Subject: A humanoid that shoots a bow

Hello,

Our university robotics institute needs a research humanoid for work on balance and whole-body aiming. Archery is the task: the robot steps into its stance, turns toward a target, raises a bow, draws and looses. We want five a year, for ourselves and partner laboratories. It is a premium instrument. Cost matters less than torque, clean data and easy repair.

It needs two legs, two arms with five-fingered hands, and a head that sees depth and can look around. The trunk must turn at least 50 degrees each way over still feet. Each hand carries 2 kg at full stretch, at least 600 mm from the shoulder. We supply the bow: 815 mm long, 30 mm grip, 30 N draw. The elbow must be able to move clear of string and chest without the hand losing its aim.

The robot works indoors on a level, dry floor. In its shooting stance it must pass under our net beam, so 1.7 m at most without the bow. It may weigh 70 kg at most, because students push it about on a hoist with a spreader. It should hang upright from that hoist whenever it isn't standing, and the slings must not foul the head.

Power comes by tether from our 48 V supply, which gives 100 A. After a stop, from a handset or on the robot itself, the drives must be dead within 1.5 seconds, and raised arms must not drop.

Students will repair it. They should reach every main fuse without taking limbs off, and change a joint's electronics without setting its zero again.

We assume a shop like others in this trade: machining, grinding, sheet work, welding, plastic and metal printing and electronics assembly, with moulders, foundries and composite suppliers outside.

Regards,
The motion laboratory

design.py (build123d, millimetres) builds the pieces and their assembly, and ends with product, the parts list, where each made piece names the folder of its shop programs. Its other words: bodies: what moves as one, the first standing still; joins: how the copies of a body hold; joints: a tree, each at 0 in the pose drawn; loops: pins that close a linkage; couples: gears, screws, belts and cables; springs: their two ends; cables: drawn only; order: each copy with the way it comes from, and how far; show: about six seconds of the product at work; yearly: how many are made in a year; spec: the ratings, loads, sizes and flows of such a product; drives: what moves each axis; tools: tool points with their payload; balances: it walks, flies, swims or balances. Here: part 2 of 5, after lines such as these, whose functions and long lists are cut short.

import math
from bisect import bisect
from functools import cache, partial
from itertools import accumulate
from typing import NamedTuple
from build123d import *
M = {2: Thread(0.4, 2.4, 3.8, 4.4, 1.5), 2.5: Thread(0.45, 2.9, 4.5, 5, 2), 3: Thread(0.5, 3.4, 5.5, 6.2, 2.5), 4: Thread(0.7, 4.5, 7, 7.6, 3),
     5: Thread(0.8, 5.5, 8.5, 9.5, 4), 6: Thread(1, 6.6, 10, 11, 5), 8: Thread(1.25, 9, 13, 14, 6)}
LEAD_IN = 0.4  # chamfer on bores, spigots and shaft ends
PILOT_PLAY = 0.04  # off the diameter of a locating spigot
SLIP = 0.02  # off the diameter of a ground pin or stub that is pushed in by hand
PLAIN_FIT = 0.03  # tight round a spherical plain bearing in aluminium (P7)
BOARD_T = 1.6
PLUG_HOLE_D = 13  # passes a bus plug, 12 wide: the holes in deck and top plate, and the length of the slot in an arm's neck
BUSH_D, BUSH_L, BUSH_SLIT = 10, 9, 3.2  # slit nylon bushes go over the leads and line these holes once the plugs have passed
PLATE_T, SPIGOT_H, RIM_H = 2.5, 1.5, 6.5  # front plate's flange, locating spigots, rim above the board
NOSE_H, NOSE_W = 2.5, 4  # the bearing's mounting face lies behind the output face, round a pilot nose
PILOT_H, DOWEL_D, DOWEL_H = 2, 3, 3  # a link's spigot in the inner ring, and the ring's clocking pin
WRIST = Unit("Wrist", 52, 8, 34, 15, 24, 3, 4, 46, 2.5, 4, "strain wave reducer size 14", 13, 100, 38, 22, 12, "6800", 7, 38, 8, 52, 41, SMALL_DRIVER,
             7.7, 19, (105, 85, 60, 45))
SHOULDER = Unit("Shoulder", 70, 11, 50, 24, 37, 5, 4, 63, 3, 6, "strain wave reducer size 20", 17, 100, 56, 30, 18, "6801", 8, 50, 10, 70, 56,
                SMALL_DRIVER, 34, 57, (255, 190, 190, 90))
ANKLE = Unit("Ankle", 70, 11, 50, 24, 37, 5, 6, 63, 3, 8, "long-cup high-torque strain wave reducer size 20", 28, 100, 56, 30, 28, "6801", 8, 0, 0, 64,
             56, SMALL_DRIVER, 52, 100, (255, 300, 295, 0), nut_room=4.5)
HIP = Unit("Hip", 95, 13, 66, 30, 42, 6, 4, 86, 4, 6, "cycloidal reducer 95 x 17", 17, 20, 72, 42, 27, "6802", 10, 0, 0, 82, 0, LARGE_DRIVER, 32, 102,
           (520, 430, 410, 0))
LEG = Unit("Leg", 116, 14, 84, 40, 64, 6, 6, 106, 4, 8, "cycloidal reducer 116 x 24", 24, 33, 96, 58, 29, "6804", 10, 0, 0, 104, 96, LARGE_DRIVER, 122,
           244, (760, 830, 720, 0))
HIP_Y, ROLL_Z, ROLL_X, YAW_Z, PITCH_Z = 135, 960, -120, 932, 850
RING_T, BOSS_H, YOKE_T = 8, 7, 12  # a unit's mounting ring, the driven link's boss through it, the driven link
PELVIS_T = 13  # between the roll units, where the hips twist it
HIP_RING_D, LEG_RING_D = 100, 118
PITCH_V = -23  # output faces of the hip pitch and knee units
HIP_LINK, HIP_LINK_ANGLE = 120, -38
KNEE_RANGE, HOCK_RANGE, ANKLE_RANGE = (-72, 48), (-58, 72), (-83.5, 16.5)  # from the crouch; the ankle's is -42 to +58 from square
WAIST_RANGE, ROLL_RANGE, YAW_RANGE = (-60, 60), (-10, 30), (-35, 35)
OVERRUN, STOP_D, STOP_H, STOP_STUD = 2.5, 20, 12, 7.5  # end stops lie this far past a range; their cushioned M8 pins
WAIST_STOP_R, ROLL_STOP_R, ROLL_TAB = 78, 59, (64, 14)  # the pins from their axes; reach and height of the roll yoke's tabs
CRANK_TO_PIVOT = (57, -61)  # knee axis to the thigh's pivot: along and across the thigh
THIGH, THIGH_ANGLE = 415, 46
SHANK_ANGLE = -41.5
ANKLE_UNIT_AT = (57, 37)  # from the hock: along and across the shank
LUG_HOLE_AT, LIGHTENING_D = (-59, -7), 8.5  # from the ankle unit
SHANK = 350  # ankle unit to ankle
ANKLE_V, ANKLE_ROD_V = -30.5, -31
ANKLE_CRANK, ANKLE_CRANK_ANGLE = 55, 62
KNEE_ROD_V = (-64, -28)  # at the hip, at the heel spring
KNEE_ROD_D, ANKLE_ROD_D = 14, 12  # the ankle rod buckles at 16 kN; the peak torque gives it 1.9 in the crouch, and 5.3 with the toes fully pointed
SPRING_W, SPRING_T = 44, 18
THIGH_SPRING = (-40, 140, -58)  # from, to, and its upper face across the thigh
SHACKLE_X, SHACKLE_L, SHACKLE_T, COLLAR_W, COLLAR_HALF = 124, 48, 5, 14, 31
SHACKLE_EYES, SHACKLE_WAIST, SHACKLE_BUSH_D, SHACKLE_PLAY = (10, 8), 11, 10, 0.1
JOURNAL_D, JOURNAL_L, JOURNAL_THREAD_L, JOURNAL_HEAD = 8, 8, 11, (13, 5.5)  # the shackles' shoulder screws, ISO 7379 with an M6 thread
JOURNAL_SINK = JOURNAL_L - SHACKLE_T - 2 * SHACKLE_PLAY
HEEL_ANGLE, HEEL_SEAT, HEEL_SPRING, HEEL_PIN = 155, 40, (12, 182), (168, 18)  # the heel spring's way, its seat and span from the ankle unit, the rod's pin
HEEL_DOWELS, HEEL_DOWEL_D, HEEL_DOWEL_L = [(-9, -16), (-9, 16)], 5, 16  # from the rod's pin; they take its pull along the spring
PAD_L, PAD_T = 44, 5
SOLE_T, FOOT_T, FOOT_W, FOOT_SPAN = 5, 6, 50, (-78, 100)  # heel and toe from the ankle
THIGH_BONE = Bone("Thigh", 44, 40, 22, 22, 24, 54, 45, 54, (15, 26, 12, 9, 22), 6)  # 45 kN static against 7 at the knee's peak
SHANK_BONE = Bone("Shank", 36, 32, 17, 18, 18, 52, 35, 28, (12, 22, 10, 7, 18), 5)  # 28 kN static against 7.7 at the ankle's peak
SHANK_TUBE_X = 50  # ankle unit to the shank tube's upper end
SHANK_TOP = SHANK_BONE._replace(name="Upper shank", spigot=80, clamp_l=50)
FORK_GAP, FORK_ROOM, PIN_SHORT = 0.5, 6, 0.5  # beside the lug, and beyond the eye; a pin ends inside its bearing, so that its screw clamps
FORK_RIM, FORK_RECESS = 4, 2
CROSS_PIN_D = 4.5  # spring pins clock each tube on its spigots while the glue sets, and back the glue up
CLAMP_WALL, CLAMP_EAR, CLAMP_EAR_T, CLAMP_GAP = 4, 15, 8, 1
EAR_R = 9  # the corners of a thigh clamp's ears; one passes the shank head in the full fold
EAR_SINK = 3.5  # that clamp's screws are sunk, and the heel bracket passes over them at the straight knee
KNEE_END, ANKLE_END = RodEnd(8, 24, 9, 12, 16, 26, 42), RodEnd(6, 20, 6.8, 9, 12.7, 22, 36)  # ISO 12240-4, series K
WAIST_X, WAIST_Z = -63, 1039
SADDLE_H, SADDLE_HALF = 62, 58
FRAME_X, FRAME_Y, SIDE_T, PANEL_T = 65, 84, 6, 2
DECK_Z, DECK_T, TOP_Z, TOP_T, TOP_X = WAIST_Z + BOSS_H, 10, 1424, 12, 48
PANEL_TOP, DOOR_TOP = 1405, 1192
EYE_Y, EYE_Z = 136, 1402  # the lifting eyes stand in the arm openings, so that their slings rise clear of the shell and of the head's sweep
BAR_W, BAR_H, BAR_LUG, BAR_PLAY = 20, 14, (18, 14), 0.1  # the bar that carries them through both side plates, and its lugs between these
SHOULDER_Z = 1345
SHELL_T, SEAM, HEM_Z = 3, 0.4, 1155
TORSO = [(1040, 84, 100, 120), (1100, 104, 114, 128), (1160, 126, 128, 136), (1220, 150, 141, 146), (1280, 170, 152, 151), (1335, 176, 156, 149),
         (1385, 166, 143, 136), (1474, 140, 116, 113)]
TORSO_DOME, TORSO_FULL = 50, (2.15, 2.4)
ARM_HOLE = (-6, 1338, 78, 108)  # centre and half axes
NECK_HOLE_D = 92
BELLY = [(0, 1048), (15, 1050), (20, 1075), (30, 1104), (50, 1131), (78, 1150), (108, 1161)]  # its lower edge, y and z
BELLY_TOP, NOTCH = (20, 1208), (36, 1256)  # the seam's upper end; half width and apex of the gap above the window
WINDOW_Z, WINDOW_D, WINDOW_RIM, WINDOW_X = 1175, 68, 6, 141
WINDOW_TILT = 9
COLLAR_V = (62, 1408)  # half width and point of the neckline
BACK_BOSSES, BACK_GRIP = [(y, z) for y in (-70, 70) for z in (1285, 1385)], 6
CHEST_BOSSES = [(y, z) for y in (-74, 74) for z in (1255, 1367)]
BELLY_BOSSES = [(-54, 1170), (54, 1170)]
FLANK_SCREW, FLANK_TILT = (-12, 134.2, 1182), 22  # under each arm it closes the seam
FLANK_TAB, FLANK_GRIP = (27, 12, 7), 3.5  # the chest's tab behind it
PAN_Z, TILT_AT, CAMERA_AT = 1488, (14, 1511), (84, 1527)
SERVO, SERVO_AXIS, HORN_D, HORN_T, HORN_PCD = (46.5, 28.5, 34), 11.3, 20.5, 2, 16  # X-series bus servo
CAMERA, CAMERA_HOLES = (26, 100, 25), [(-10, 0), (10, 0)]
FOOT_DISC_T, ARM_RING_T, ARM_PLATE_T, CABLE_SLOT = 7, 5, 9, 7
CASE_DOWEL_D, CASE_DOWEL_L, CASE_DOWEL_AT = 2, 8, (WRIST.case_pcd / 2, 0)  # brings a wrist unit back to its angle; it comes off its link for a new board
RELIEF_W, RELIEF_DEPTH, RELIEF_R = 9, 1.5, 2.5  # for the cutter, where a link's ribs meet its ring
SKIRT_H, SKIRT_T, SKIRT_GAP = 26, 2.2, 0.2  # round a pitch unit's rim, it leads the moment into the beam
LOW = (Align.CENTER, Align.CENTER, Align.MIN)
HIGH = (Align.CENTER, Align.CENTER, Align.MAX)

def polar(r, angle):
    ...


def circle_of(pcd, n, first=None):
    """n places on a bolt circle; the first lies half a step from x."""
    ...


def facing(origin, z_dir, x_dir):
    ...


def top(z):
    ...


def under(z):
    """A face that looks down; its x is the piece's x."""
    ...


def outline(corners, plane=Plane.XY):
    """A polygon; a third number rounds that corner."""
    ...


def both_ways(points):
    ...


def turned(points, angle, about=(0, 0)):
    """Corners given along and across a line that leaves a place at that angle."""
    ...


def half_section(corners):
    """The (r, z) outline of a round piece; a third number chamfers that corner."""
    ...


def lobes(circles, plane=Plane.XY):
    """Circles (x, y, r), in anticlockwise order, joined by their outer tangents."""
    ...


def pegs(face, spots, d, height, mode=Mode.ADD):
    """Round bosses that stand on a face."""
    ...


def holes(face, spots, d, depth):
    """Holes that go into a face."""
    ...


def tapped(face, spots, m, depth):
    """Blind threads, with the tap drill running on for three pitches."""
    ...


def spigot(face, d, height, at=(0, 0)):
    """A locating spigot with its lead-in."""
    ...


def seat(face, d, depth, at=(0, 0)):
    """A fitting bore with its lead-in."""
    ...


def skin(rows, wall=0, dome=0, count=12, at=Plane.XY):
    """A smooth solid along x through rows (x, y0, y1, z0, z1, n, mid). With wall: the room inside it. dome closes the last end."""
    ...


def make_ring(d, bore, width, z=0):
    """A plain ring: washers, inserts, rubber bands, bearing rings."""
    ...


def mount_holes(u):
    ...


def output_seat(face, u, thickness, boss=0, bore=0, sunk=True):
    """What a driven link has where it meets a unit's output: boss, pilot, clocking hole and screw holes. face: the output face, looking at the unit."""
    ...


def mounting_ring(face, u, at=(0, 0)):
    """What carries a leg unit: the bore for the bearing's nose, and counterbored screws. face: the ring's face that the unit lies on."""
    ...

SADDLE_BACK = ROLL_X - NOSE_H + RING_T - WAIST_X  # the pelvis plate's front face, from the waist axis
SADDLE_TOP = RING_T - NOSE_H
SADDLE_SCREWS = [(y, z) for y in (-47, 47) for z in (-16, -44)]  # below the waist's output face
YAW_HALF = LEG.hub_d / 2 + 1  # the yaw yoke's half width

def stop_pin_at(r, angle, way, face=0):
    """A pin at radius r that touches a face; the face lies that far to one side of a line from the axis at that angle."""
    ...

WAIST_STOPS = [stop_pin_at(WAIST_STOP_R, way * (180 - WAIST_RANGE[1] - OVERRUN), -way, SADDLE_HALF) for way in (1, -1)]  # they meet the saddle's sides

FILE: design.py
ROLL_STOPS = [(hand * (HIP_Y - x), y) for hand in (1, -1)
              for x, y in (stop_pin_at(ROLL_STOP_R, -ROLL_RANGE[1] - OVERRUN, -1), stop_pin_at(ROLL_STOP_R, OVERRUN - ROLL_RANGE[0], 1, ROLL_TAB[1]))]
YAW_STOP = (-(YAW_HALF + STOP_D / 2) / math.cos(math.radians(YAW_RANGE[1] + OVERRUN)), 0)  # it meets the yaw yoke's back
KNEE_STOP = (HIP_LINK / 2, 0)


def make_pelvis_plate():
    """Carries both roll units. x across the robot, y up from the roll axes; the units lie in the pockets of its upper face."""
    rise, r = WAIST_Z - ROLL_Z, HIP_RING_D / 2
    with BuildPart() as plate:
        extrude(lobes([(-HIP_Y, 0, r), (HIP_Y, 0, r), (SADDLE_HALF, rise - 8, 12), (-SADDLE_HALF, rise - 8, 12)]), PELVIS_T)
        extrude(outline([(-66, -34, 10), (66, -34, 10), (66, 20, 10), (-66, 20, 10)]), PELVIS_T, mode=Mode.SUBTRACT)
        extrude(outline([(-30, 34, 8), (30, 34, 8), (30, 66, 8), (-30, 66, 8)]), PELVIS_T, mode=Mode.SUBTRACT)
        for x in (-HIP_Y, HIP_Y):
            pegs(top(RING_T), [(x, 0)], HIP.d + 1, PELVIS_T, Mode.SUBTRACT)
            mounting_ring(top(RING_T), HIP, (x, 0))
        holes(top(PELVIS_T), [(y, rise + z) for y, z in SADDLE_SCREWS], M[6].clear, PELVIS_T)
        holes(top(PELVIS_T), ROLL_STOPS, 8, PELVIS_T)
    return plate.part


def make_waist_saddle():
    """Hangs the waist unit in front of the pelvis plate. The unit's output face is z = 0."""
    with BuildPart() as saddle:
        extrude(outline([(SADDLE_BACK, -SADDLE_HALF), (52, -SADDLE_HALF, 50), (52, SADDLE_HALF, 50), (SADDLE_BACK, SADDLE_HALF)], top(-NOSE_H)), RING_T)
        extrude(outline([(SADDLE_BACK, -SADDLE_HALF), (-8, -SADDLE_HALF), (-8, SADDLE_HALF), (SADDLE_BACK, SADDLE_HALF)], top(SADDLE_TOP - SADDLE_H)),
                SADDLE_H - RING_T)
        holes(top(-NOSE_H), [(0, 0)], HIP.d + 2, SADDLE_H)
        mounting_ring(under(-NOSE_H), HIP)
        tapped(facing((SADDLE_BACK, 0, 0), (-1, 0, 0), (0, -1, 0)), SADDLE_SCREWS, 6, 14)
    return saddle.part


def make_roll_yoke():
    """From the roll output to the ring that carries the yaw unit. The yaw unit's output face is z = 0."""
    x, rise, half, blend = ROLL_X + BOSS_H, ROLL_Z - YAW_Z, HIP.hub_d / 2 + 0.5, 6.5
    with BuildPart() as yoke:
        extrude(lobes([(0, 0, HIP_RING_D / 2), (x + 28, half - 6, 6), (x + 28, 6 - half, 6)], top(NOSE_H - RING_T)), RING_T)
        with BuildSketch(Plane.YZ.offset(x)) as back:
            with Locations((0, rise)):
                Circle(half)
            add(outline(both_ways([(half, NOSE_H - RING_T), (half, rise, blend), (ROLL_TAB[0], rise), (ROLL_TAB[0], rise + ROLL_TAB[1])])))
            fillet([v for v in back.vertices() if v.Y > rise + 1 and 1 < abs(v.X) < half], blend)
        extrude(amount=YOKE_T)
        extrude(outline([(x, -half), (-38, -half), (-38, half), (x, half)], top(NOSE_H - RING_T)), rise - blend - NOSE_H + RING_T)  # ribs
        extrude(outline([(x + YOKE_T, 5 - half, 6), (0, 5 - half), (0, half - 5), (x + YOKE_T, half - 5, 6)], top(NOSE_H)), rise, mode=Mode.SUBTRACT)
        pegs(top(NOSE_H), [(0, 0)], HIP.d + 2, rise, Mode.SUBTRACT)
        mounting_ring(top(NOSE_H), HIP)
        output_seat(facing((ROLL_X, 0, rise), (-1, 0, 0), (0, 0, -1)), HIP, YOKE_T, BOSS_H, 12, sunk=False)
        holes(top(NOSE_H), [YAW_STOP], 8, RING_T)
    return yoke.part


ROD_BOSS_H = PITCH_V - BOSS_H - YOKE_T - KNEE_ROD_V[0] - KNEE_END.ball_w / 2


def make_yaw_yoke():
    """From the yaw output down to the hip pitch output, with the knee rod's boss on that axis. y points outward."""
    drop, web, r = YAW_Z - PITCH_Z, PITCH_V - BOSS_H, YAW_HALF
    inner = facing((0, web - YOKE_T, -drop), (0, -1, 0), (1, 0, 0))
    with BuildPart() as yoke:
        extrude(outline([(-r, web - YOKE_T), (r, web - YOKE_T), (r, YOKE_T - web), (-r, YOKE_T - web)], top(-BOSS_H - YOKE_T)), YOKE_T)
        with BuildSketch(inner):
            Circle(r)
            Rectangle(2 * r, drop - BOSS_H, align=(Align.CENTER, Align.MIN))
        extrude(amount=-YOKE_T)
        output_seat(top(0), HIP, YOKE_T, BOSS_H, 12)
        output_seat(facing((0, PITCH_V, -drop), (0, 1, 0), (1, 0, 0)), LEG, YOKE_T, BOSS_H)
        pegs(inner, [(0, 0)], 22, ROD_BOSS_H - 3)
        pegs(inner, [(0, 0)], 12, ROD_BOSS_H)
        tapped(inner.offset(ROD_BOSS_H), [(0, 0)], 8, 16)
    return yoke.part


def make_hip_link():
    """Holds the hip pitch unit and the knee unit side by side."""
    with BuildPart() as link:
        extrude(lobes([(0, 0, LEG_RING_D / 2), (HIP_LINK, 0, LEG_RING_D / 2)]), RING_T)
        for x in (0, HIP_LINK):
            mounting_ring(top(RING_T), LEG, (x, 0))
        holes(top(RING_T), [KNEE_STOP], 8, RING_T)
    return link.part


# ---------------------------------------------------------------- thigh, shank and foot: x along the limb, y forward, z outward on the right leg


def pad_holes(x, n=2):
    return [(x + along, z) for along in {1: (0,), 2: (-12, 12), 3: (-14, 0, 14)}[n] for z in (-12, 12)]


def across(y, way):
    """A face of a limb that looks forward (1) or back (-1); its x is the limb's."""
    return facing((0, y, 0), (0, way, 0), (1, 0, 0))


def handed(part, side):
    return part if side == "right" else mirror(part, Plane.XY)


THIGH_PAD_X = THIGH_SPRING[0] + PAD_L / 2
HEEL_PAD_X = HEEL_SPRING[0] + PAD_L / 2 + 6


def make_knee_crank(side):
    """On the knee unit's output: carries the thigh's pivot (the origin), the root of the thigh spring, and two ears that meet the stop pin."""
    bone, (kx, ky), web = THIGH_BONE, (-CRANK_TO_PIVOT[0], -CRANK_TO_PIVOT[1]), PITCH_V - BOSS_H
    x0, x1, y, r = THIGH_SPRING[0] - 6, THIGH_SPRING[0] + PAD_L, THIGH_SPRING[2], THIGH_BONE.eye_r - 4
    arm = [(kx - 42, ky - 9), (x0 - 14, y, 8), (x1, y), (x1, y + 28), (-28, y + 28, 14), (-28, 30), (kx + 30, ky + 4)]
    lug = [(x0, y + 28), (x1, y + 28), polar(r, -30), polar(r, 142)]
    with BuildPart() as crank:
        with BuildSketch(top(web - YOKE_T)):
            add(outline(arm))
            with Locations((kx, ky)):
                Circle(LEG.hub_d / 2 + 1)
            for end, way in zip(KNEE_RANGE, (1, -1)):
                ear = [(36, way * STOP_D / 2), (KNEE_STOP[0] + 6, way * STOP_D / 2), (KNEE_STOP[0] + 6, way * STOP_D, 4), (25, way * 34)]
                add(outline(turned(ear[::way], 180 + HIP_LINK_ANGLE - THIGH_ANGLE - end + way * OVERRUN, (kx, ky))))
        extrude(amount=YOKE_T)
        extrude(outline([(x0, y), (x1, y), (x1, y + 28), (x0, y + 28)], top(web)), SPRING_W / 2 - web)
        with BuildSketch(top(web)):  # under the lug, as far as the arm goes
            add(outline(lug))
            add(outline(arm), mode=Mode.INTERSECT)
        extrude(amount=-web)
        with BuildSketch(top(-bone.lug_w / 2)):
            add(outline(lug))
            Circle(r)
        extrude(amount=bone.lug_w)
        output_seat(Plane((kx, ky, PITCH_V)), LEG, YOKE_T, BOSS_H, 24)
        seat(top(bone.lug_w / 2), bone.bearing[0], bone.lug_w)
        tapped(across(y, -1), pad_holes(THIGH_PAD_X), 6, 14)
    return handed(crank.part, side)


def make_fork(bone):
    """Ends a carbon tube; spherical plain bearings sit on shoulders in its cheeks."""
    r, half, slot = bone.eye_r, bone.half_w, bone.lug_w / 2 + FORK_GAP
    with BuildPart() as fork:
        with BuildSketch(top(-half)):
            Circle(r)
            Rectangle(bone.shoulder, 2 * r, align=(Align.MIN, Align.CENTER))
        extrude(amount=2 * half)
        extrude(outline([(-r, -slot), (r + FORK_ROOM, -slot), (r + FORK_ROOM, slot), (-r, slot)], Plane.XZ), r, both=True, mode=Mode.SUBTRACT)
        spigot(Plane.YZ.offset(bone.shoulder), bone.bore - 0.15, bone.spigot)
        holes(Plane.YZ.offset(bone.shoulder + bone.spigot), [(0, 0)], bone.bore - 8, bone.spigot - 2)
        holes(top(half), [(0, 0)], bone.bearing[1] - 2.5, 2 * half)
        for face in (top(half), under(-half)):
            seat(face, bone.bearing[1] - PLAIN_FIT, half - ball_z(bone) + bone.bearing[3] / 2)
            if bone is THIGH_BONE:
                x0, x1, y = r - FORK_RIM, bone.shoulder - FORK_RIM, r - FORK_RIM
                extrude(outline([(x0, -y, 4), (x1, -y, 4), (x1, y, 4), (x0, y, 4)], face), -FORK_RECESS, mode=Mode.SUBTRACT)
        holes(top(half), [(bone.shoulder - 13, y) for y in (-r / 2, r / 2)], LIGHTENING_D, 2 * half)
        holes(top(half), [(bone.shoulder + bone.spigot / 2, 0)], CROSS_PIN_D, 2 * half)
    return fork.part


def make_tube(bone, length, drilled):
    """Bought cut to length, and drilled across: (place, size)."""
    with BuildPart() as tube:
        add(make_ring(bone.d, bone.bore, length))
        for z, d in drilled:
            holes(Plane.XZ.offset(bone.d), [(0, z)], d, 2 * bone.d)
    return tube.part


def ball_z(bone):
    return (bone.lug_w + bone.bearing[2]) / 2


def pin_half(bone):
    return bone.lug_w / 2 + bone.bearing[2]


def make_pivot_pin(bone):
    """Pushed through bearings and lug; its screw clamps the inner rings and the lug against its head."""
    r, half, tip = (bone.bearing[0] - SLIP) / 2, pin_half(bone), PIN_SHORT - pin_half(bone)
    with BuildPart() as pin:
        revolve(half_section([(0, tip), (r, tip, LEAD_IN), (r, half), (r + 1.5, half), (r + 1.5, half + 2, LEAD_IN), (0, half + 2)]), Axis.Z)
        tapped(under(tip), [(0, 0)], bone.screw, 12)
    return pin.part


def clamp_holes(bone):
    return [(x, bone.d / 2 + CLAMP_EAR - 5.5) for x in ((10, bone.clamp_l - 10) if bone.clamp_l > 40 else (bone.clamp_l / 2,))]


def make_tube_clamp(bone):
    """One of two like halves: one ear is drilled, the other tapped."""
    r, reach = bone.d / 2, bone.d / 2 + CLAMP_EAR
    with BuildPart() as half:
        with BuildSketch(Plane.YZ) as sketch:
            Circle(r + CLAMP_WALL)
            Rectangle(2 * reach, 2 * CLAMP_EAR_T)
            fillet([v for v in sketch.vertices() if abs(v.X) < reach - 1 and abs(v.Y) > 1], 3.2)
            Circle(r, mode=Mode.SUBTRACT)
            with Locations((0, CLAMP_GAP / 2)):
                Rectangle(3 * reach, 2 * reach, align=(Align.CENTER, Align.MAX), mode=Mode.SUBTRACT)
        extrude(amount=bone.clamp_l)
        holes(top(CLAMP_EAR_T), clamp_holes(bone), M[4].clear, CLAMP_EAR_T)
        holes(top(CLAMP_EAR_T), [(x, -y) for x, y in clamp_holes(bone)], 4, CLAMP_EAR_T)
        if bone is THIGH_BONE:
            fillet([e for e in half.edges().filter_by(Axis.Z) if abs(e.center().Y) > reach - 1], EAR_R)
            holes(top(CLAMP_EAR_T), clamp_holes(bone), M[4].sink, EAR_SINK)
            holes(top(r + CLAMP_WALL + 1), [(bone.spigot / 2 - 1, 0)], CROSS_PIN_D + 1, 2 * CLAMP_WALL)
    return half.part


def make_shackle_collar():
    """Bonded round the thigh tube, where the tips of its two screws locate it in holes; its axis is z."""
    r = THIGH_BONE.d / 2
    with BuildPart() as collar:
        extrude(outline([(-COLLAR_HALF, -11), (-16, -r - 5, 18), (16, -r - 5, 18), (COLLAR_HALF, -11), (COLLAR_HALF, 11), (16, r + 5, 18), (-16, r + 5, 18),
                         (-COLLAR_HALF, 11)]), COLLAR_W)
        seat(top(COLLAR_W), THIGH_BONE.d + 0.1, COLLAR_W)
        for way in (1, -1):
            face = facing((way * COLLAR_HALF, 0, COLLAR_W / 2), (way, 0, 0), (0, 1, 0))
            holes(face, [(0, 0)], JOURNAL_D, JOURNAL_SINK)
            holes(face, [(0, 0)], 6, COLLAR_HALF - r + 1)
    return collar.part


def make_shackle():
    """Waisted between two eyes, each with a bush."""
    upper, lower = SHACKLE_EYES
    with BuildPart() as shackle:
        with BuildSketch() as sketch:
            Circle(upper)
            Rectangle(SHACKLE_L, SHACKLE_WAIST, align=(Align.MIN, Align.CENTER))
            with Locations((SHACKLE_L, 0)):
                Circle(lower)
            fillet([v for v in sketch.vertices() if abs(v.Y) > 1], 14)
        extrude(amount=SHACKLE_T)
        for x in (0, SHACKLE_L):
            seat(top(SHACKLE_T), SHACKLE_BUSH_D, SHACKLE_T, (x, 0))
    return shackle.part


SHOE_H = -THIGH_SPRING[2] - SHACKLE_L + 8


def make_spring_shoe():
    """Stands on the thigh spring's tip, between the shackles."""
    with BuildPart() as shoe:
        extrude(outline([(-10, 0), (10, 0), (10, SHOE_H, 8), (-10, SHOE_H, 8)], top(-COLLAR_HALF)), 2 * COLLAR_HALF)
        for face, y in ((top(COLLAR_HALF), SHOE_H - 8), (under(-COLLAR_HALF), 8 - SHOE_H)):
            holes(face, [(0, y)], JOURNAL_D, JOURNAL_SINK)
            tapped(face, [(0, y)], 6, math.ceil(JOURNAL_SINK + JOURNAL_THREAD_L + 1.5 * M[6].pitch))
        holes(across(0, -1), pad_holes(0, 1), 5, SHOE_H)
    return shoe.part


def make_leaf_spring(span, clamped, m, tip, dowels=()):
    """Spring stock of unidirectional glass and epoxy (40 GPa, 1000 MPa in bending, 250 without end), lying flat."""
    with BuildPart() as spring:
        extrude(outline([(span[0], -SPRING_W / 2, 2), (span[1], -SPRING_W / 2, 2), (span[1], SPRING_W / 2, 2), (span[0], SPRING_W / 2, 2)]), SPRING_T)
        holes(top(SPRING_T), clamped, M[m].clear, SPRING_T)
        holes(top(SPRING_T), pad_holes(tip, 1), M[5].clear, SPRING_T)
        for x, y in dowels:
            holes(under(0), [(tip + x, y)], HEEL_DOWEL_D + SLIP, HEEL_DOWEL_L / 2 + 1)
    return spring.part


def make_thigh_spring():
    return make_leaf_spring(THIGH_SPRING[:2], pad_holes(THIGH_PAD_X), 6, SHACKLE_X)


def make_heel_spring():
    return make_leaf_spring(HEEL_SPRING, pad_holes(HEEL_PAD_X, 3), 5, HEEL_PIN[0], HEEL_DOWELS)


def make_spring_pad(n, m):
    """Spreads the screws' force over a spring."""
    half = (PAD_L if n > 1 else 18) / 2
    with BuildPart() as pad:
        extrude(outline([(-half, -SPRING_W / 2, 3), (half, -SPRING_W / 2, 3), (half, SPRING_W / 2, 3), (-half, SPRING_W / 2, 3)]), PAD_T)
        holes(top(PAD_T), pad_holes(0, n), M[m].clear, PAD_T)
    return pad.part


HEEL_BLOCK_T, HEEL_LUG_Z = 12, KNEE_ROD_V[1] + KNEE_END.ball_w / 2
HEEL_RELIEF_Y, HEEL_RELIEF = 17, 2  # from there on the lug stays so far beside the thigh clamp's ear


def make_heel_bracket(side):
    """Behind the heel spring's tip (y = 0); carries the knee rod's lower ball."""
    y = HEEL_PIN[1] + 4
    with BuildPart() as bracket:
        extrude(outline(both_ways([(14, 0), (14, HEEL_BLOCK_T)]), top(-SPRING_W / 2)), SPRING_W)
        with BuildSketch(top(HEEL_LUG_Z + 2)):
            add(outline(both_ways([(14, HEEL_BLOCK_T), (10, y)])))
            with Locations((0, y)):
                Circle(10)
        extrude(amount=12)
        pegs(top(HEEL_LUG_Z), [(0, y)], 12, 2)
        holes(top(HEEL_LUG_Z + 14), [(0, y)], 8, 14)
        extrude(outline(both_ways([(14, HEEL_RELIEF_Y), (14, 2 * y)]), top(-CLAMP_EAR_T)), -HEEL_RELIEF, mode=Mode.SUBTRACT)
        tapped(across(0, -1), pad_holes(0, 1), 5, HEEL_BLOCK_T + 1)
        holes(across(0, -1), HEEL_DOWELS, HEEL_DOWEL_D, HEEL_DOWEL_L / 2 + 1)
    return handed(bracket.part, side)


HEEL_TURN = HEEL_ANGLE - SHANK_ANGLE  # the heel spring's way in the shank
LUG_ROOT_R = 3.5  # where the hock's lug leans on the ring round the ankle unit


def on_heel(along, out):
    """A place on the heel spring, in the shank's coordinates about the ankle unit."""
    a, b = polar(along, HEEL_TURN), polar(out, HEEL_TURN - 90)
    return a[0] + b[0], a[1] + b[1]


def make_shank_head(side):
    """Lug of the hock, closed ring of the ankle unit (the origin), seat of the heel spring and spigot of the shank tube."""
    hock, half, face = (-ANKLE_UNIT_AT[0], -ANKLE_UNIT_AT[1]), SPRING_W / 2, ANKLE_V + NOSE_H
    lug, reach, r = THIGH_BONE.lug_w / 2, HEEL_PAD_X + PAD_L / 2, ANKLE.d / 2 + 3.5
    block = [(SHANK_TUBE_X, -18), (SHANK_TUBE_X, 18), (*on_heel(-24, HEEL_SEAT), 16), on_heel(reach, HEEL_SEAT), (*on_heel(reach, HEEL_SEAT - 17), 4),
             polar(r, 226), polar(r, -63)]
    with BuildPart() as head:
        extrude(outline(block, top(-half)), 2 * half)
        extrude(lobes([(*hock, THIGH_BONE.eye_r - 4), (-18, -4, 14), (*on_heel(reach - 8, HEEL_SEAT - 9), 8)], top(-lug)), 2 * lug)
        pegs(top(face - RING_T), [(0, 0)], 2 * r, RING_T + half - face)
        fillet(head.edges().filter_by(Axis.Z).sort_by_distance((*block[-2], 0))[0], LUG_ROOT_R)
        pegs(top(face), [(0, 0)], ANKLE.d + 1, half - face, Mode.SUBTRACT)
        mounting_ring(top(face), ANKLE)
        seat(top(lug), THIGH_BONE.bearing[0], 2 * lug, hock)
        holes(top(lug), [LUG_HOLE_AT], LIGHTENING_D, 2 * lug)
        end = Plane.YZ.offset(SHANK_TUBE_X)
        spigot(end, SHANK_TOP.bore - 0.15, SHANK_TOP.spigot)
        holes(end.offset(SHANK_TOP.spigot), [(0, 0)], SHANK_TOP.bore - 8, SHANK_TOP.spigot - 2)
        holes(top(half), [(SHANK_TUBE_X + SHANK_TOP.spigot / 2, 0)], CROSS_PIN_D, 2 * half)
        tapped(facing((*on_heel(0, HEEL_SEAT), 0), (*polar(1, HEEL_TURN - 90), 0), (*polar(1, HEEL_TURN), 0)), pad_holes(HEEL_PAD_X, 3), 5, 8)
    return handed(head.part, side)


ANKLE_CRANK_T = 7


def make_ankle_crank():
    """A disc on the ankle unit's output (z = 0), with the rod's arm."""
    with BuildPart() as crank:
        with BuildSketch(top(-BOSS_H - ANKLE_CRANK_T)):
            Circle(ANKLE.d / 2 - 1)
            add(lobes([(0, 0, 16), (ANKLE_CRANK, 0, 8)]))
        extrude(amount=ANKLE_CRANK_T)
        output_seat(top(0), ANKLE, ANKLE_CRANK_T, BOSS_H, 14)
        high = BOSS_H + ANKLE_ROD_V - ANKLE_V - ANKLE_END.ball_w / 2
        pegs(top(-BOSS_H), [(ANKLE_CRANK, 0)], 10, high)
        holes(top(high - BOSS_H), [(ANKLE_CRANK, 0)], 6, high + ANKLE_CRANK_T)
    return crank.part


def in_plane(start, angle, along, forward=0):
    """A place in the leg's plane (x, z), reached along a limb at that angle."""
    s, c = math.sin(math.radians(angle)), math.cos(math.radians(angle))
    return start[0] + along * s + forward * c, start[1] - along * c + forward * s


HIP_AT = (0, PITCH_Z)
KNEE_AT = in_plane(HIP_AT, HIP_LINK_ANGLE, HIP_LINK)
PIVOT_AT = in_plane(KNEE_AT, THIGH_ANGLE, *CRANK_TO_PIVOT)
HOCK_AT = in_plane(PIVOT_AT, THIGH_ANGLE, THIGH)
CRANK_AT = in_plane(HOCK_AT, SHANK_ANGLE, *ANKLE_UNIT_AT)
ANKLE_AT = in_plane(CRANK_AT, SHANK_ANGLE, SHANK)
HEEL_BALL_AT = in_plane(CRANK_AT, HEEL_ANGLE, HEEL_PIN[0], HEEL_PIN[1] + 4 - HEEL_SEAT)
KNEE_ROD_L = math.hypot(math.dist(HIP_AT, HEEL_BALL_AT), KNEE_ROD_V[1] - KNEE_ROD_V[0])
FOOT_PIN, FOOT_SPIGOT_D = in_plane((0, 0), ANKLE_CRANK_ANGLE, ANKLE_CRANK), 14


def make_foot():
    """A blade with a narrow sole plate, and two noses that stop on the floor of the fork's slot. The ankle is the origin; x forward, y up."""
    floor, (heel, toe), lug, r = SOLE_T - ANKLE_AT[1], FOOT_SPAN, SHANK_BONE.lug_w / 2, SHANK_BONE.eye_r - 4
    nose = [(SHANK_BONE.eye_r + FORK_ROOM, y) for y in (SHANK_BONE.eye_r, SHANK_BONE.eye_r / 2)] + [polar(r, -35)]
    rear, front = (turned([(x, way * y) for x, y in nose], 90 + SHANK_ANGLE - end + way * OVERRUN) for end, way in zip(ANKLE_RANGE, (1, -1)))
    with BuildPart() as foot:
        extrude(outline([(heel, floor), (toe, floor), (toe, floor + FOOT_T, 3), (heel, floor + FOOT_T, 3)], top(-FOOT_W / 2)), FOOT_W)
        with BuildSketch(top(-lug)):
            add(outline([(heel + 4, floor + FOOT_T), (toe - 4, floor + FOOT_T), (FOOT_PIN[0] + 8, FOOT_PIN[1] + 12, 12), (34, FOOT_PIN[1] + 12, 10),
                         *front, *rear[::-1], (-34, -26, 14)]))
            Circle(r)
            add(outline([(-22, floor + 12, 4), (26, floor + 12, 4), (4, -20, 6), (-6, -20, 6)]), mode=Mode.SUBTRACT)
        extrude(amount=2 * lug)
        seat(top(lug), SHANK_BONE.bearing[0], 2 * lug)
        seat(top(lug), FOOT_SPIGOT_D, 2 * lug, FOOT_PIN)
    return foot.part


def make_sole():
    heel, toe = FOOT_SPAN
    with BuildPart() as sole:
        extrude(outline([(heel, -FOOT_W / 2, 6), (toe, -FOOT_W / 2, 6), (toe, FOOT_W / 2, 6), (heel, FOOT_W / 2, 6)]), SOLE_T)
    return sole.part


FOOT_SPACER_L = -ANKLE_ROD_V - ANKLE_END.ball_w / 2 - SHANK_BONE.lug_w / 2


def make_foot_spacer():
    """Holds the ankle rod's ball off the foot. Its collar lies on the blade (z = 0), and its spigot through the blade takes the bending off the screw."""
    r, tip = (FOOT_SPIGOT_D - SLIP) / 2, PIN_SHORT - SHANK_BONE.lug_w
    with BuildPart() as spacer:
        revolve(half_section([(3.1, tip), (r, tip, LEAD_IN), (r, 0), (10, 0, LEAD_IN), (10, 5), (4.75, FOOT_SPACER_L - 2), (4.75, FOOT_SPACER_L),
                              (3.1, FOOT_SPACER_L)]), Axis.Z)
    return spacer.part


def make_rod(d, centres, end):
    """Tapped at both ends for its rod ends; its middle is the origin."""
    half = round(centres / 2 - end.neck, 1)
    with BuildPart() as rod:
        Cylinder(d / 2, 2 * half)
        for face in (top(half), under(-half)):
            tapped(face, [(0, 0)], end.bore, end.stud - end.neck + 3)
    return rod.part


def make_knee_rod():
    return make_rod(KNEE_ROD_D, KNEE_ROD_L, KNEE_END)


def make_ankle_rod():
    return make_rod(ANKLE_ROD_D, SHANK, ANKLE_END)


def make_rod_eye(end):
    """A rod end's housing with its lock nut; the stud points along x."""
    with BuildPart() as eye:
        Cylinder(end.eye_d / 2, end.eye_w)
        pegs(Plane.YZ.offset(end.eye_d / 2 - 2), [(0, 0)], end.bore, end.stud - end.eye_d / 2 + 2)
        with BuildSketch(Plane.YZ.offset(end.neck)):
            RegularPolygon(0.8 * end.bore, 6, major_radius=False)
        extrude(amount=-end.bore / 2)
        Sphere(end.ball_d / 2 + 0.03, mode=Mode.SUBTRACT)
    return eye.part


def make_rod_ball(end):
    with BuildPart() as ball:
        Sphere(end.ball_d / 2)
        Box(end.eye_d, end.eye_d, end.ball_w, mode=Mode.INTERSECT)
        Cylinder(end.bore / 2 + 0.02, end.ball_w, mode=Mode.SUBTRACT)
    return ball.part


# ---------------------------------------------------------------- torso frame, about the waist axis

DECK_SCREWS, TOP_SCREWS = (-48, 0, 48), (-36, 0, 36)
PANEL_SCREWS = (1075, DOOR_TOP - 12, DOOR_TOP + 12, 1290, PANEL_TOP - 12)
PANELS = {"Front panel": (DECK_Z, PANEL_TOP), "Back panel": (DOOR_TOP + SEAM, PANEL_TOP), "Fuse door": (DECK_Z, DOOR_TOP)}
COMPUTER, COMPUTER_Z, COMPUTER_HOLES = (46, 112, 112), 1262, [(y, z) for y in (-45, 45) for z in (-45, 45)]
CONVERTER, CONVERTER_Z, CONVERTER_HOLES = (64, 22, 84), 1150, [(-24, -34), (24, 34)]
CONTACTOR, CONTACTOR_AT, CONTACTOR_HOLES = (34, 30, 40), [(38, -32), (38, 32)], [(0, -21), (0, 21)]
CHOPPER, CHOPPER_Z, CHOPPER_HOLES = (92, 48, 28), 1170, [(y, z) for y in (-38, 38) for z in (-16, 16)]
IMU, IMU_AT, IMU_HOLES = (24, 24, 12), (0, -60), [(-16, 0), (16, 0)]
POWER_BOARD, POWER_CORNER, POWER_Z, POWER_LIFT = (160, 96), 3, 1138, 8
TERMINAL_ROW, TERMINAL_H = -24, 10  # its four M5 terminals, for angled ring lugs
POWER_HOLES = [(x, y) for x in (-75, 0, 75) for y in (-43, 43)] + [(0, TERMINAL_ROW)]
TETHER_Z, TETHER_PITCH, TETHER_D, EARTH_X = 1072, 30, 20, 45  # one socket a pole, and the screw of the earth lead
GLAND_Z, GLAND_D = 1090, 16  # the leg's wires leave through the side plate
ACCESS_D = 10  # in the back panel, for the key that takes the chest shell off
HEAD_LEADS_AT = (-12, 33)
BAR_SCREW = (0, EYE_Z + BAR_LUG[1] / 2)
POWER_PLUGS = {"contactors": (-40, TERMINAL_ROW), "tether": (-TETHER_PITCH / 2, TERMINAL_ROW), "return": (TETHER_PITCH / 2, TERMINAL_ROW),
               "drive": (40, TERMINAL_ROW), "right leg": (-62, -34), "left leg": (62, -34), "right leg CAN": (-62, -42.5), "left leg CAN": (62, -42.5),
               "precharge": (15, -11.5), "converter": (-18, 17), "buses": (-16, 36), "12 V": (42, 4), "right arm": (-44, 38), "waist": (-31, 38),
               "chopper": (0, 34), "left arm": (17, 38), "safety relay": (30, 38), "motion computer": (40, 38), "vision computer": (50, 38)}
BLADE_ROW = 21  # the blade fuses under the upper plugs; the holders of those on 48 V have a peg through the board
BLADE_PEGS = {name: (POWER_PLUGS[name][0] + 1.5, BLADE_ROW) for name in ("right arm", "left arm", "waist")}
BLADE_PEGS |= {"converter": (-42, -12.5), "precharge": (33, -13)}
NECK_POST, NECK_SCREWS = (64, 46), [(-36, 0), (18, 0)]


def make_waist_deck():
    """The torso's floor, on the waist unit's output (z = 0, the unit below)."""
    z = BOSS_H + DECK_T
    with BuildPart() as deck:
        extrude(outline([(-FRAME_X, -FRAME_Y), (FRAME_X, -FRAME_Y), (FRAME_X, FRAME_Y), (-FRAME_X, FRAME_Y)], top(BOSS_H)), DECK_T)
        output_seat(under(0), HIP, DECK_T, BOSS_H, PLUG_HOLE_D)
        holes(top(z), [(x + u, y + v) for x, y in CONTACTOR_AT for u, v in CONTACTOR_HOLES], 4, DECK_T)
        holes(top(z), WAIST_STOPS, 8, DECK_T)
        holes(top(z), [(IMU_AT[0] + u, IMU_AT[1] + v) for u, v in IMU_HOLES], 3, DECK_T)
        for way in (1, -1):
            tapped(facing((0, way * FRAME_Y, BOSS_H + DECK_T / 2), (0, way, 0), (1, 0, 0)), [(x, 0) for x in DECK_SCREWS], 5, 11)
    return deck.part

def make_side_plate():
    """Carries a shoulder unit on its outer face. y is the height above the floor."""
    high = TOP_Z + TOP_T
    with BuildPart() as plate:
        extrude(outline([(-FRAME_X, DECK_Z), (FRAME_X, DECK_Z), (FRAME_X, PANEL_TOP), (TOP_X, high), (-TOP_X, high), (-FRAME_X, PANEL_TOP)]), SIDE_T)
        extrude(outline([(-44, 1206, 12), (44, 1206, 12), (44, 1296, 12), (-44, 1296, 12)]), SIDE_T, mode=Mode.SUBTRACT)
        holes(top(SIDE_T), [(0, GLAND_Z)], GLAND_D + 0.3, SIDE_T)
        r = BAR_H / 2 + BAR_PLAY  # the lifting bar bears on this slot's upper edge
        extrude(lobes([(way * BAR_W / 2, EYE_Z - r, r) for way in (1, -1)]), SIDE_T, mode=Mode.SUBTRACT)
        holes(top(SIDE_T), [BAR_SCREW], M[5].clear, SIDE_T)
        shoulder = Plane((0, SHOULDER_Z, SIDE_T), x_dir=(0, 1, 0), z_dir=(0, 0, 1))
        seat(shoulder, SHOULDER.d + PILOT_PLAY, SIDE_T - ARM_RING_T)
        holes(shoulder, [(0, 0)], SHOULDER.chamber_d - 6, SIDE_T)
        holes(shoulder, mount_holes(SHOULDER), M[3].clear, SIDE_T)
        holes(top(SIDE_T), [(x, DECK_Z + DECK_T / 2) for x in DECK_SCREWS], M[5].clear, SIDE_T)
        holes(top(SIDE_T), [(x, TOP_Z + TOP_T / 2 - 1) for x in TOP_SCREWS], M[5].clear, SIDE_T)
        holes(top(SIDE_T), [(x, CONVERTER_Z + z) for x, z in CONVERTER_HOLES], M[4].clear, SIDE_T)
        for way in (1, -1):
            tapped(facing((way * FRAME_X, 0, SIDE_T / 2), (way, 0, 0), (0, 1, 0)), [(z, 0) for z in PANEL_SCREWS], 3, 8)
    return plate.part


def make_top_plate():
    with BuildPart() as plate:
        extrude(outline([(-TOP_X, -FRAME_Y), (TOP_X, -FRAME_Y), (TOP_X, FRAME_Y), (-TOP_X, FRAME_Y)]), TOP_T)
        holes(top(TOP_T), NECK_SCREWS, M[3].clear, TOP_T)
        holes(top(TOP_T), [HEAD_LEADS_AT], PLUG_HOLE_D, TOP_T)
        for way in (1, -1):
            tapped(facing((0, way * FRAME_Y, TOP_T / 2 - 1), (0, way, 0), (1, 0, 0)), [(x, 0) for x in TOP_SCREWS], 5, 11)
    return plate.part


def make_lifting_bar():
    """x across the robot; the eyes stand on y = 0. Their rated 140 kg each bend it with 105 MPa."""
    end, (long, high) = EYE_Y + BAR_W / 2, BAR_LUG
    with BuildPart() as bar:
        extrude(outline(both_ways([(end, -BAR_H, 6), (end, 0), (FRAME_Y, 0), (FRAME_Y, high), (FRAME_Y - long, high, 3), (FRAME_Y - long, 0, 6.5)])), BAR_W / 2,
                both=True)
        holes(across(0, 1), [(-EYE_Y, 0), (EYE_Y, 0)], 8, BAR_H)
        for way in (1, -1):
            tapped(facing((way * FRAME_Y, high / 2, 0), (way, 0, 0), (0, 1, 0)), [(0, 0)], 5, 11)
    return bar.part


def panel_screws(name):
    return [(way * (FRAME_Y + SIDE_T / 2), z) for way in (1, -1) for z in PANEL_SCREWS if PANELS[name][0] < z < PANELS[name][1]]


def make_panel(name):
    """Front, back or fuse door of the black box. x across the robot, y the height."""
    half, (low, high), face = FRAME_Y + SIDE_T + 2, PANELS[name], top(PANEL_T)
    with BuildPart() as panel:
        extrude(outline(both_ways([(half, low, 3), (half, high, 3)])), PANEL_T)
        holes(face, panel_screws(name), M[3].clear, PANEL_T)
        if name == "Fuse door":
            holes(face, [(x, POWER_Z + y) for x, y in POWER_HOLES], 4.2, PANEL_T)  # standoffs
            holes(face, [(way * TETHER_PITCH / 2, TETHER_Z) for way in (1, -1)], TETHER_D + 0.3, PANEL_T)
            holes(face, [(EARTH_X, TETHER_Z)], 4.2, PANEL_T)  # clinch nut
        else:
            holes(face, [(y, COMPUTER_Z + z) for y, z in COMPUTER_HOLES], M[3].clear, PANEL_T)
            for x in range(-40, 41, 16):  # vents
                extrude(lobes([(x, 1335, 4), (x, 1385, 4)]), PANEL_T, mode=Mode.SUBTRACT)
        if name == "Front panel":
            holes(face, CHEST_BOSSES + BELLY_BOSSES + [(y, CHOPPER_Z + z) for y, z in CHOPPER_HOLES], M[3].clear, PANEL_T)
        if name == "Back panel":
            holes(face, CHEST_BOSSES, ACCESS_D, PANEL_T)
            holes(face, BACK_BOSSES, 4.2, PANEL_T)  # clinch nuts
    return panel.part


def make_power_board():
    with BuildPart() as board:
        with BuildSketch():
            RectangleRounded(*POWER_BOARD, POWER_CORNER)
        extrude(amount=BOARD_T)
        holes(top(BOARD_T), POWER_HOLES, 3.2, BOARD_T)
        holes(top(BOARD_T), BLADE_PEGS.values(), 2.4, BOARD_T)
    return board.part


def make_case(size, spots, m, fins=0):
    """A bought box that lies on z = 0, with tapped holes there."""
    with BuildPart() as case:
        with BuildSketch():
            RectangleRounded(size[0], size[1], 4)
        extrude(amount=size[2])
        holes(under(0), [(x, -y) for x, y in spots], m, 2.5 * m)
        if fins:
            with Locations(top(size[2])), GridLocations(size[0] / (fins + 2), 1, fins, 1):
                Box(size[0] / (2 * fins + 4), size[1], size[2] / 5, align=HIGH, mode=Mode.SUBTRACT)
    return case.part


def make_footed_case(size, spots, m):
    """A bought box with two feet."""
    with BuildPart() as case:
        with BuildSketch():
            RectangleRounded(size[0], size[1], 3)
        extrude(amount=size[2])
        extrude(lobes([(*spot, m + 1) for spot in spots]), 3)
        holes(top(3), spots, M[m].clear, 3)
    return case.part


def make_clinch_nut():
    with BuildPart() as nut:
        revolve(half_section([(1.5, -0.9), (2.1, -0.9), (2.1, 0), (3.2, 0), (3.2, 1.5), (1.5, 1.5)]), Axis.Z)
    return nut.part


def make_gland():
    with BuildPart() as gland:
        revolve(half_section([(5, -12), (GLAND_D / 2, -12), (GLAND_D / 2, 0), (10, 0), (10, 4), (8, 4), (8, 7), (10, 7), (10, 22, 3), (5, 22)]), Axis.Z)
    return gland.part


def make_tether_socket():
    with BuildPart() as socket:
        revolve(half_section([(0, -16), (TETHER_D / 2, -16), (TETHER_D / 2, 0), (13, 0), (13, 4), (11, 4), (11, 30, 2), (0, 30)]), Axis.Z)
    return socket.part


# ---------------------------------------------------------------- torso shells

UPRIGHT = facing((0, 0, 0), (1, 0, 0), (0, 0, 1))  # lofts that run up, with their "high" forward
FRONT = Plane.YZ  # sketches seen from the front: y and z
WINDOW_FACE = facing((WINDOW_X, 0, WINDOW_Z), (math.cos(math.radians(WINDOW_TILT)), 0, -math.sin(math.radians(WINDOW_TILT))), (0, 1, 0))


@cache
def torso_skin(wall=0):
    rows = [(z - (1 if wall and k == 0 else 0), -half, half, -back, front, TORSO_FULL, 0) for k, (z, half, back, front) in enumerate(TORSO)]
    return skin(rows, wall, TORSO_DOME, 24, UPRIGHT)


def shell_bosses(spots, way):
    return [Solid.make_cylinder(6, 110, Plane((way * (FRAME_X + PANEL_T), y, z), z_dir=(way, 0, 0))) for y, z in spots]


def shell_half(way, corners, bosses):
    """The skin's wall on one side of the seam, inside an outline seen from the front, with its bosses."""
    with BuildPart() as room:
        add(torso_skin(SHELL_T))
        add(shell_bosses(bosses, way), mode=Mode.SUBTRACT)
    with BuildPart() as shell:
        extrude(outline(both_ways(corners), FRONT.offset(way * SEAM / 2)), 200, dir=(way, 0, 0))
        add(torso_skin(), mode=Mode.INTERSECT)
        add(room.part, mode=Mode.SUBTRACT)
    return shell.part


def arm_and_neck_holes():
    x, z, wide, high = ARM_HOLE
    for way in (1, -1):
        with BuildSketch(facing((x, way * 92, z), (0, way, 0), (1, 0, 0))) as opening:
            Ellipse(wide, high)
        extrude(opening.sketch, 100, mode=Mode.SUBTRACT)
    pegs(top(TOP_Z), [(-8, 0)], NECK_HOLE_D, 60, Mode.SUBTRACT)


def insert_holes(spots):
    holes(facing((FRAME_X + PANEL_T, 0, 0), (-1, 0, 0), (0, -1, 0)), spots, 4, 9)


def flank_faces():
    """Where the heads of the flank screws lie."""
    (x, y, z), (out, down) = FLANK_SCREW, polar(1, FLANK_TILT)
    return [facing((x, way * y, z), (0, way * out, -down), (1, 0, 0)) for way in (1, -1)]


def seam_z(y):
    """Height of the seam between chest and belly plate."""
    (y0, z0), (y1, z1) = BELLY[-1], BELLY_TOP
    return z0 + (y - y0) * (z1 - z0) / (y1 - y0)


def make_chest_shell():
    half, apex = NOTCH
    lower = [(0, apex), (half + 8, seam_z(half + 8) + 1.5), (BELLY[-1][0], BELLY[-1][1] + 1.5), (200, HEM_Z), (200, 1500), (0, 1500)]
    wall = shell_half(1, lower, CHEST_BOSSES)
    with BuildPart() as crease:  # the neckline, and the furrow down the chest
        extrude(outline(both_ways([(0, apex - 10), (1.8, apex - 10), (1.8, COLLAR_V[1]), (COLLAR_V[0], 1452), (COLLAR_V[0], 1500), (0, 1500)]),
                        FRONT.offset(20)), 160)
        add(torso_skin(1.4), mode=Mode.SUBTRACT)
    with BuildPart() as chest:
        add(wall)
        arm_and_neck_holes()
        add(crease.part, mode=Mode.SUBTRACT)
        pegs(WINDOW_FACE.offset(-30), [(0, 0)], WINDOW_D + 2 * WINDOW_RIM + 11, 50, Mode.SUBTRACT)
        insert_holes(CHEST_BOSSES)
        reach, width, thick = FLANK_TAB
        for face in flank_faces():
            extrude(lobes([(0, 0, width / 2), (reach, 0, width / 2)], face.offset(-FLANK_GRIP - thick)), thick)
            pegs(face.offset(-FLANK_GRIP), [(reach - 3, 0)], width - 1, SHELL_T / 2)
            holes(face.offset(-FLANK_GRIP), [(0, 0)], 4, thick)
    return chest.part


BUTTON_AT, BUTTON_WAY, BUTTON_D, BUTTON_GRIP = (-50, -50, 1466), (-0.25, -0.17, 0.95), 16, 10
BUTTON_FACE = Plane(BUTTON_AT, z_dir=BUTTON_WAY)


def make_back_shell():
    wall = shell_half(-1, [(0, HEM_Z - 6), (200, HEM_Z), (200, 1500), (0, 1500)], BACK_BOSSES)
    with BuildPart() as back:
        add(wall)
        arm_and_neck_holes()
        face = facing((-FRAME_X - PANEL_T, 0, 0), (-1, 0, 0), (0, -1, 0))
        pegs(face, BACK_BOSSES, M[3].clear, BACK_GRIP, Mode.SUBTRACT)
        pegs(face.offset(BACK_GRIP), BACK_BOSSES, 7, 110, Mode.SUBTRACT)
        pegs(BUTTON_FACE.offset(-14), [(0, 0)], BUTTON_D + 12, 40, Mode.SUBTRACT)
        pegs(BUTTON_FACE.offset(-BUTTON_GRIP), [(0, 0)], BUTTON_D + 14, BUTTON_GRIP)
        holes(BUTTON_FACE, [(0, 0)], BUTTON_D + 0.3, 20)
        for face in flank_faces():
            pegs(face.offset(-FLANK_GRIP), [(0, 0)], 10, FLANK_GRIP - 1)
            pegs(face, [(0, 0)], 7, SHELL_T, Mode.SUBTRACT)
            holes(face, [(0, 0)], M[3].clear, FLANK_GRIP)
    return back.part


def make_belly_plate():
    corners = [BELLY[0], *[(y, z, 12 if k else 8) for k, (y, z) in enumerate(BELLY[1:-1])], BELLY[-1], BELLY_TOP, (0, BELLY_TOP[1])]
    wall = shell_half(1, corners, BELLY_BOSSES)
    with BuildPart() as belly:
        add(wall)
        revolve(WINDOW_FACE * half_section([(0, -15), (WINDOW_D / 2 + WINDOW_RIM + 4, -15), (WINDOW_D / 2 + WINDOW_RIM + 4, -7),
                                            (WINDOW_D / 2 + WINDOW_RIM - 2, 0), (0, 0)]), Axis(WINDOW_FACE.origin, WINDOW_FACE.z_dir))
        holes(WINDOW_FACE, [(0, 0)], WINDOW_D + 0.6, 3)
        holes(WINDOW_FACE, [(0, 0)], WINDOW_D - 8, 30)
        insert_holes(BELLY_BOSSES)
    return belly.part


def make_window():
    with BuildPart() as window:
        pegs(top(0), [(0, 0)], WINDOW_D, 3)
    return window.part


def make_button():
    with BuildPart() as button:
        revolve(half_section([(0, -16), (BUTTON_D / 2, -16), (BUTTON_D / 2, 0), (10, 0), (10, 5), (6, 5), (6, 9), (13, 9), (13, 17, 3), (0, 17)]), Axis.Z)
    return button.part


# ---------------------------------------------------------------- head

SERVO_HOLES = [(x, y) for x in (SERVO_AXIS - SERVO[0] + 5, SERVO_AXIS - 11) for y in (-8, 8)][::3]  # in its back
HORN_HOLES = circle_of(HORN_PCD, 4)
POST_H = PAN_Z - HORN_T - SERVO[2] - TOP_Z - TOP_T
HEAD_T = 6  # the printed brackets
POST_X, POST_CUP = -9, 26  # the post's middle, and the depth of the servo in it
POST_RIBS, POST_RIB_W, POST_LUG_W, POST_CROWN = (-22, -12, -2), 5, 26, 8  # ribs on its rim steady the servo's sides, and a lug its tail
CAMERA_TRAY = (24, 54, 3)  # under the camera


def make_servo_case():
    """The horn's outer face is z = 0."""
    with BuildPart() as case:
        extrude(outline([(x, y, 3) for x,
                         y in ((SERVO_AXIS - SERVO[0], -SERVO[1] / 2), (SERVO_AXIS, -SERVO[1] / 2), (SERVO_AXIS, SERVO[1] / 2),
                               (SERVO_AXIS - SERVO[0], SERVO[1] / 2))], top(-HORN_T - SERVO[2])), SERVO[2])
        holes(top(-HORN_T), [(0, 0)], HORN_D + 0.1, 4)
        pegs(top(-HORN_T - SERVO[2]), SERVO_HOLES, 2.5, 6, Mode.SUBTRACT)
    return case.part


def make_servo_horn():
    with BuildPart() as horn:
        pegs(top(-HORN_T - 3.9), [(0, 0)], HORN_D, HORN_T + 3.9)
        holes(top(0), HORN_HOLES, 2, 5)
    return horn.part


def make_neck_post():
    """Lifts the pan servo through the shell. The top plate is z = 0."""
    rim = POST_H + POST_CUP
    with BuildPart() as post:
        with BuildSketch():
            with Locations((POST_X, 0)):
                RectangleRounded(*NECK_POST, 10)
        extrude(amount=rim)
        with Locations(*[(x, 0, rim) for x in POST_RIBS]):
            Box(POST_RIB_W, NECK_POST[1], POST_CROWN, align=LOW)
        with Locations((POST_X - NECK_POST[0] / 2, 0, rim)):
            Box(2 * HEAD_T, POST_LUG_W, POST_CROWN, align=(Align.MIN, Align.CENTER, Align.MIN))
        extrude(outline([(SERVO_AXIS - SERVO[0] - 0.4, -SERVO[1] / 2 - 0.4), (SERVO_AXIS + 0.4, -SERVO[1] / 2 - 0.4), (SERVO_AXIS + 0.4, SERVO[1] / 2 + 0.4),
                         (SERVO_AXIS - SERVO[0] - 0.4, SERVO[1] / 2 + 0.4)], top(POST_H)), POST_CUP + POST_CROWN, mode=Mode.SUBTRACT)
        holes(top(POST_H), SERVO_HOLES, M[2.5].clear, HEAD_T)
        holes(top(POST_H - HEAD_T), SERVO_HOLES, 5.4, POST_H)
        pegs(top(0), NECK_SCREWS, 4, 8, Mode.SUBTRACT)
        extrude(outline([(-17, 10), (-7, 10), (-7, 30), (-17, 30)], top(POST_H + 4)), POST_CUP + POST_CROWN, mode=Mode.SUBTRACT)  # the servo's plug
    return post.part


TILT_Y = -(SERVO[2] + HORN_T) / 2  # the tilt horn's face


def make_pan_bracket():
    """On the pan horn (z = 0); the tilt servo's back is screwed to its wall."""
    x, z, wall = TILT_AT[0], TILT_AT[1] - PAN_Z, -TILT_Y
    with BuildPart() as bracket:
        extrude(outline([(-26, -14, 5), (22, -14, 5), (22, wall + HEAD_T), (-26, wall + HEAD_T)]), HEAD_T)
        extrude(outline([(-26, 0), (22, 0), (22, z + 15, 5), (-26, z + 15, 5)], Plane.XZ.offset(-wall - HEAD_T)), HEAD_T)
        holes(top(HEAD_T), HORN_HOLES, M[2].clear, HEAD_T)
        holes(Plane.XZ.offset(-wall), [(x + u, z + v) for u, v in SERVO_HOLES], M[2.5].clear, HEAD_T)
    return bracket.part


def make_camera_arm():
    """From the tilt horn (the origin, on its face) forward to the camera's back."""
    x, z = CAMERA_AT[0] - TILT_AT[0] - CAMERA[0] / 2, CAMERA_AT[1] - TILT_AT[1]
    low = z - CAMERA[2] / 2 - 0.3 - CAMERA_TRAY[2]
    with BuildPart() as arm:
        extrude(lobes([(0, 0, 12), (x - 9, z, 9)], Plane.XZ), HEAD_T)
        extrude(outline([(-TILT_Y - 30, low, 3), (-TILT_Y + 30, low, 3), (-TILT_Y + 30, z + 9, 3), (-TILT_Y - 30, z + 9, 3)],
                        Plane.YZ.offset(x - HEAD_T)), HEAD_T)
        with Locations((x, -TILT_Y, low)):
            Box(*CAMERA_TRAY, align=(Align.MIN, Align.CENTER, Align.MIN))
        holes(Plane.XZ.offset(HEAD_T), HORN_HOLES, M[2].clear, HEAD_T)
        holes(Plane.YZ.offset(x), [(y - TILT_Y, z) for y, _ in CAMERA_HOLES], M[3].clear, HEAD_T)
    return arm.part


def make_camera():
    """Its back is z = 0."""
    with BuildPart() as camera:
        with BuildSketch():
            RectangleRounded(CAMERA[1], CAMERA[2], 9)
        extrude(amount=CAMERA[0])
        with BuildSketch(top(CAMERA[0] - 1)):
            RectangleRounded(CAMERA[1] - 3, CAMERA[2] - 3, 7.5)
        extrude(amount=1, mode=Mode.SUBTRACT)
        pegs(top(0), CAMERA_HOLES, 3, 6, Mode.SUBTRACT)
    return camera.part


def make_camera_glass():
    with BuildPart() as glass:
        with BuildSketch(top(CAMERA[0] - 1)):
            RectangleRounded(CAMERA[1] - 3, CAMERA[2] - 3, 7.5)
        extrude(amount=1)
        holes(top(CAMERA[0]), [(x, 0) for x in (-36, -20, 6, 30)], 9, 0.5)  # lenses
    return glass.part


# ---------------------------------------------------------------- arms: milled links under printed half covers


def rim_z(b):
    return b.face + b.unit.length


def upright_x(b):
    """Where the rear rim of the next roll unit lies."""
    return b.link_l - b.after.length


def rim_seat(face, u, thickness):
    """What carries an arm unit by its rear rim: a spigot into the chamber, the way for the cables, screw holes. face looks at the unit."""
    spigot(face, u.chamber_d - PILOT_PLAY, SPIGOT_H)
    holes(face.offset(SPIGOT_H), [(0, 0)], u.chamber_d - 6, SPIGOT_H + thickness)
    holes(face, mount_holes(u), M[u.case_screw].clear, thickness)
    if u is WRIST:
        holes(face, [CASE_DOWEL_AT], CASE_DOWEL_D + SLIP, thickness)


def neck_screw(b):
    """x and z of the screws that hold the neck's covers."""
    return -b.unit.d / 2 - 11, rim_z(b) - 14


def link_screw(b):
    return upright_x(b) - b.upright_t - RELIEF_W - 5, b.face - ARM_PLATE_T / 2


def cap_screws(b):
    return circle_of(b.unit.out_pcd + 3, 2)


def foot_r(b):
    return b.before.hub_d / 2 + 2


def make_neck(b):
    """From a roll unit's output up to the cup that the pitch unit hangs in"""
    x, r, z = -b.neck_l, b.unit.d / 2, rim_z(b)
    foot, face = foot_r(b), facing((x, 0, 0), (-1, 0, 0), (0, 0, 1))
    with BuildPart() as neck:
        pegs(Plane.YZ.offset(x), [(0, 0)], 2 * foot, FOOT_DISC_T)
        with BuildSketch(top(z - SKIRT_H)) as cup:
            Circle(r + SKIRT_GAP + SKIRT_T)
            Rectangle(r + 7, b.beam_w, align=(Align.MAX, Align.CENTER))
            fillet(cup.vertices().filter_by_position(Axis.X, -r - 4, 0), 5.5)
        extrude(amount=SKIRT_H + 3)
        pegs(top(z), [(0, 0)], 2 * r, ARM_RING_T)
        root = x + FOOT_DISC_T
        extrude(outline([(root, 5), (root + 6, 5, 8), (-r - 18, z - SKIRT_H), (3 - r, z - SKIRT_H), (3 - r, z + ARM_RING_T), (-r - 5, z + ARM_RING_T),
                         (root, foot)], Plane.XZ), b.beam_w / 2, both=True)
        holes(top(z), [(0, 0)], 2 * (r + SKIRT_GAP), z)
        rim_seat(under(z), b.unit, ARM_RING_T)
        output_seat(face, b.before, FOOT_DISC_T, sunk=False)
        with BuildSketch(face.offset(PILOT_H)):  # for the bus plug
            SlotOverall(PLUG_HOLE_D, BUSH_D, rotation=90)
        extrude(amount=-PILOT_H - FOOT_DISC_T, mode=Mode.SUBTRACT)
        holes(Plane.XZ.offset(b.beam_w / 2), [neck_screw(b)], 2.5, b.beam_w)
    return neck.part
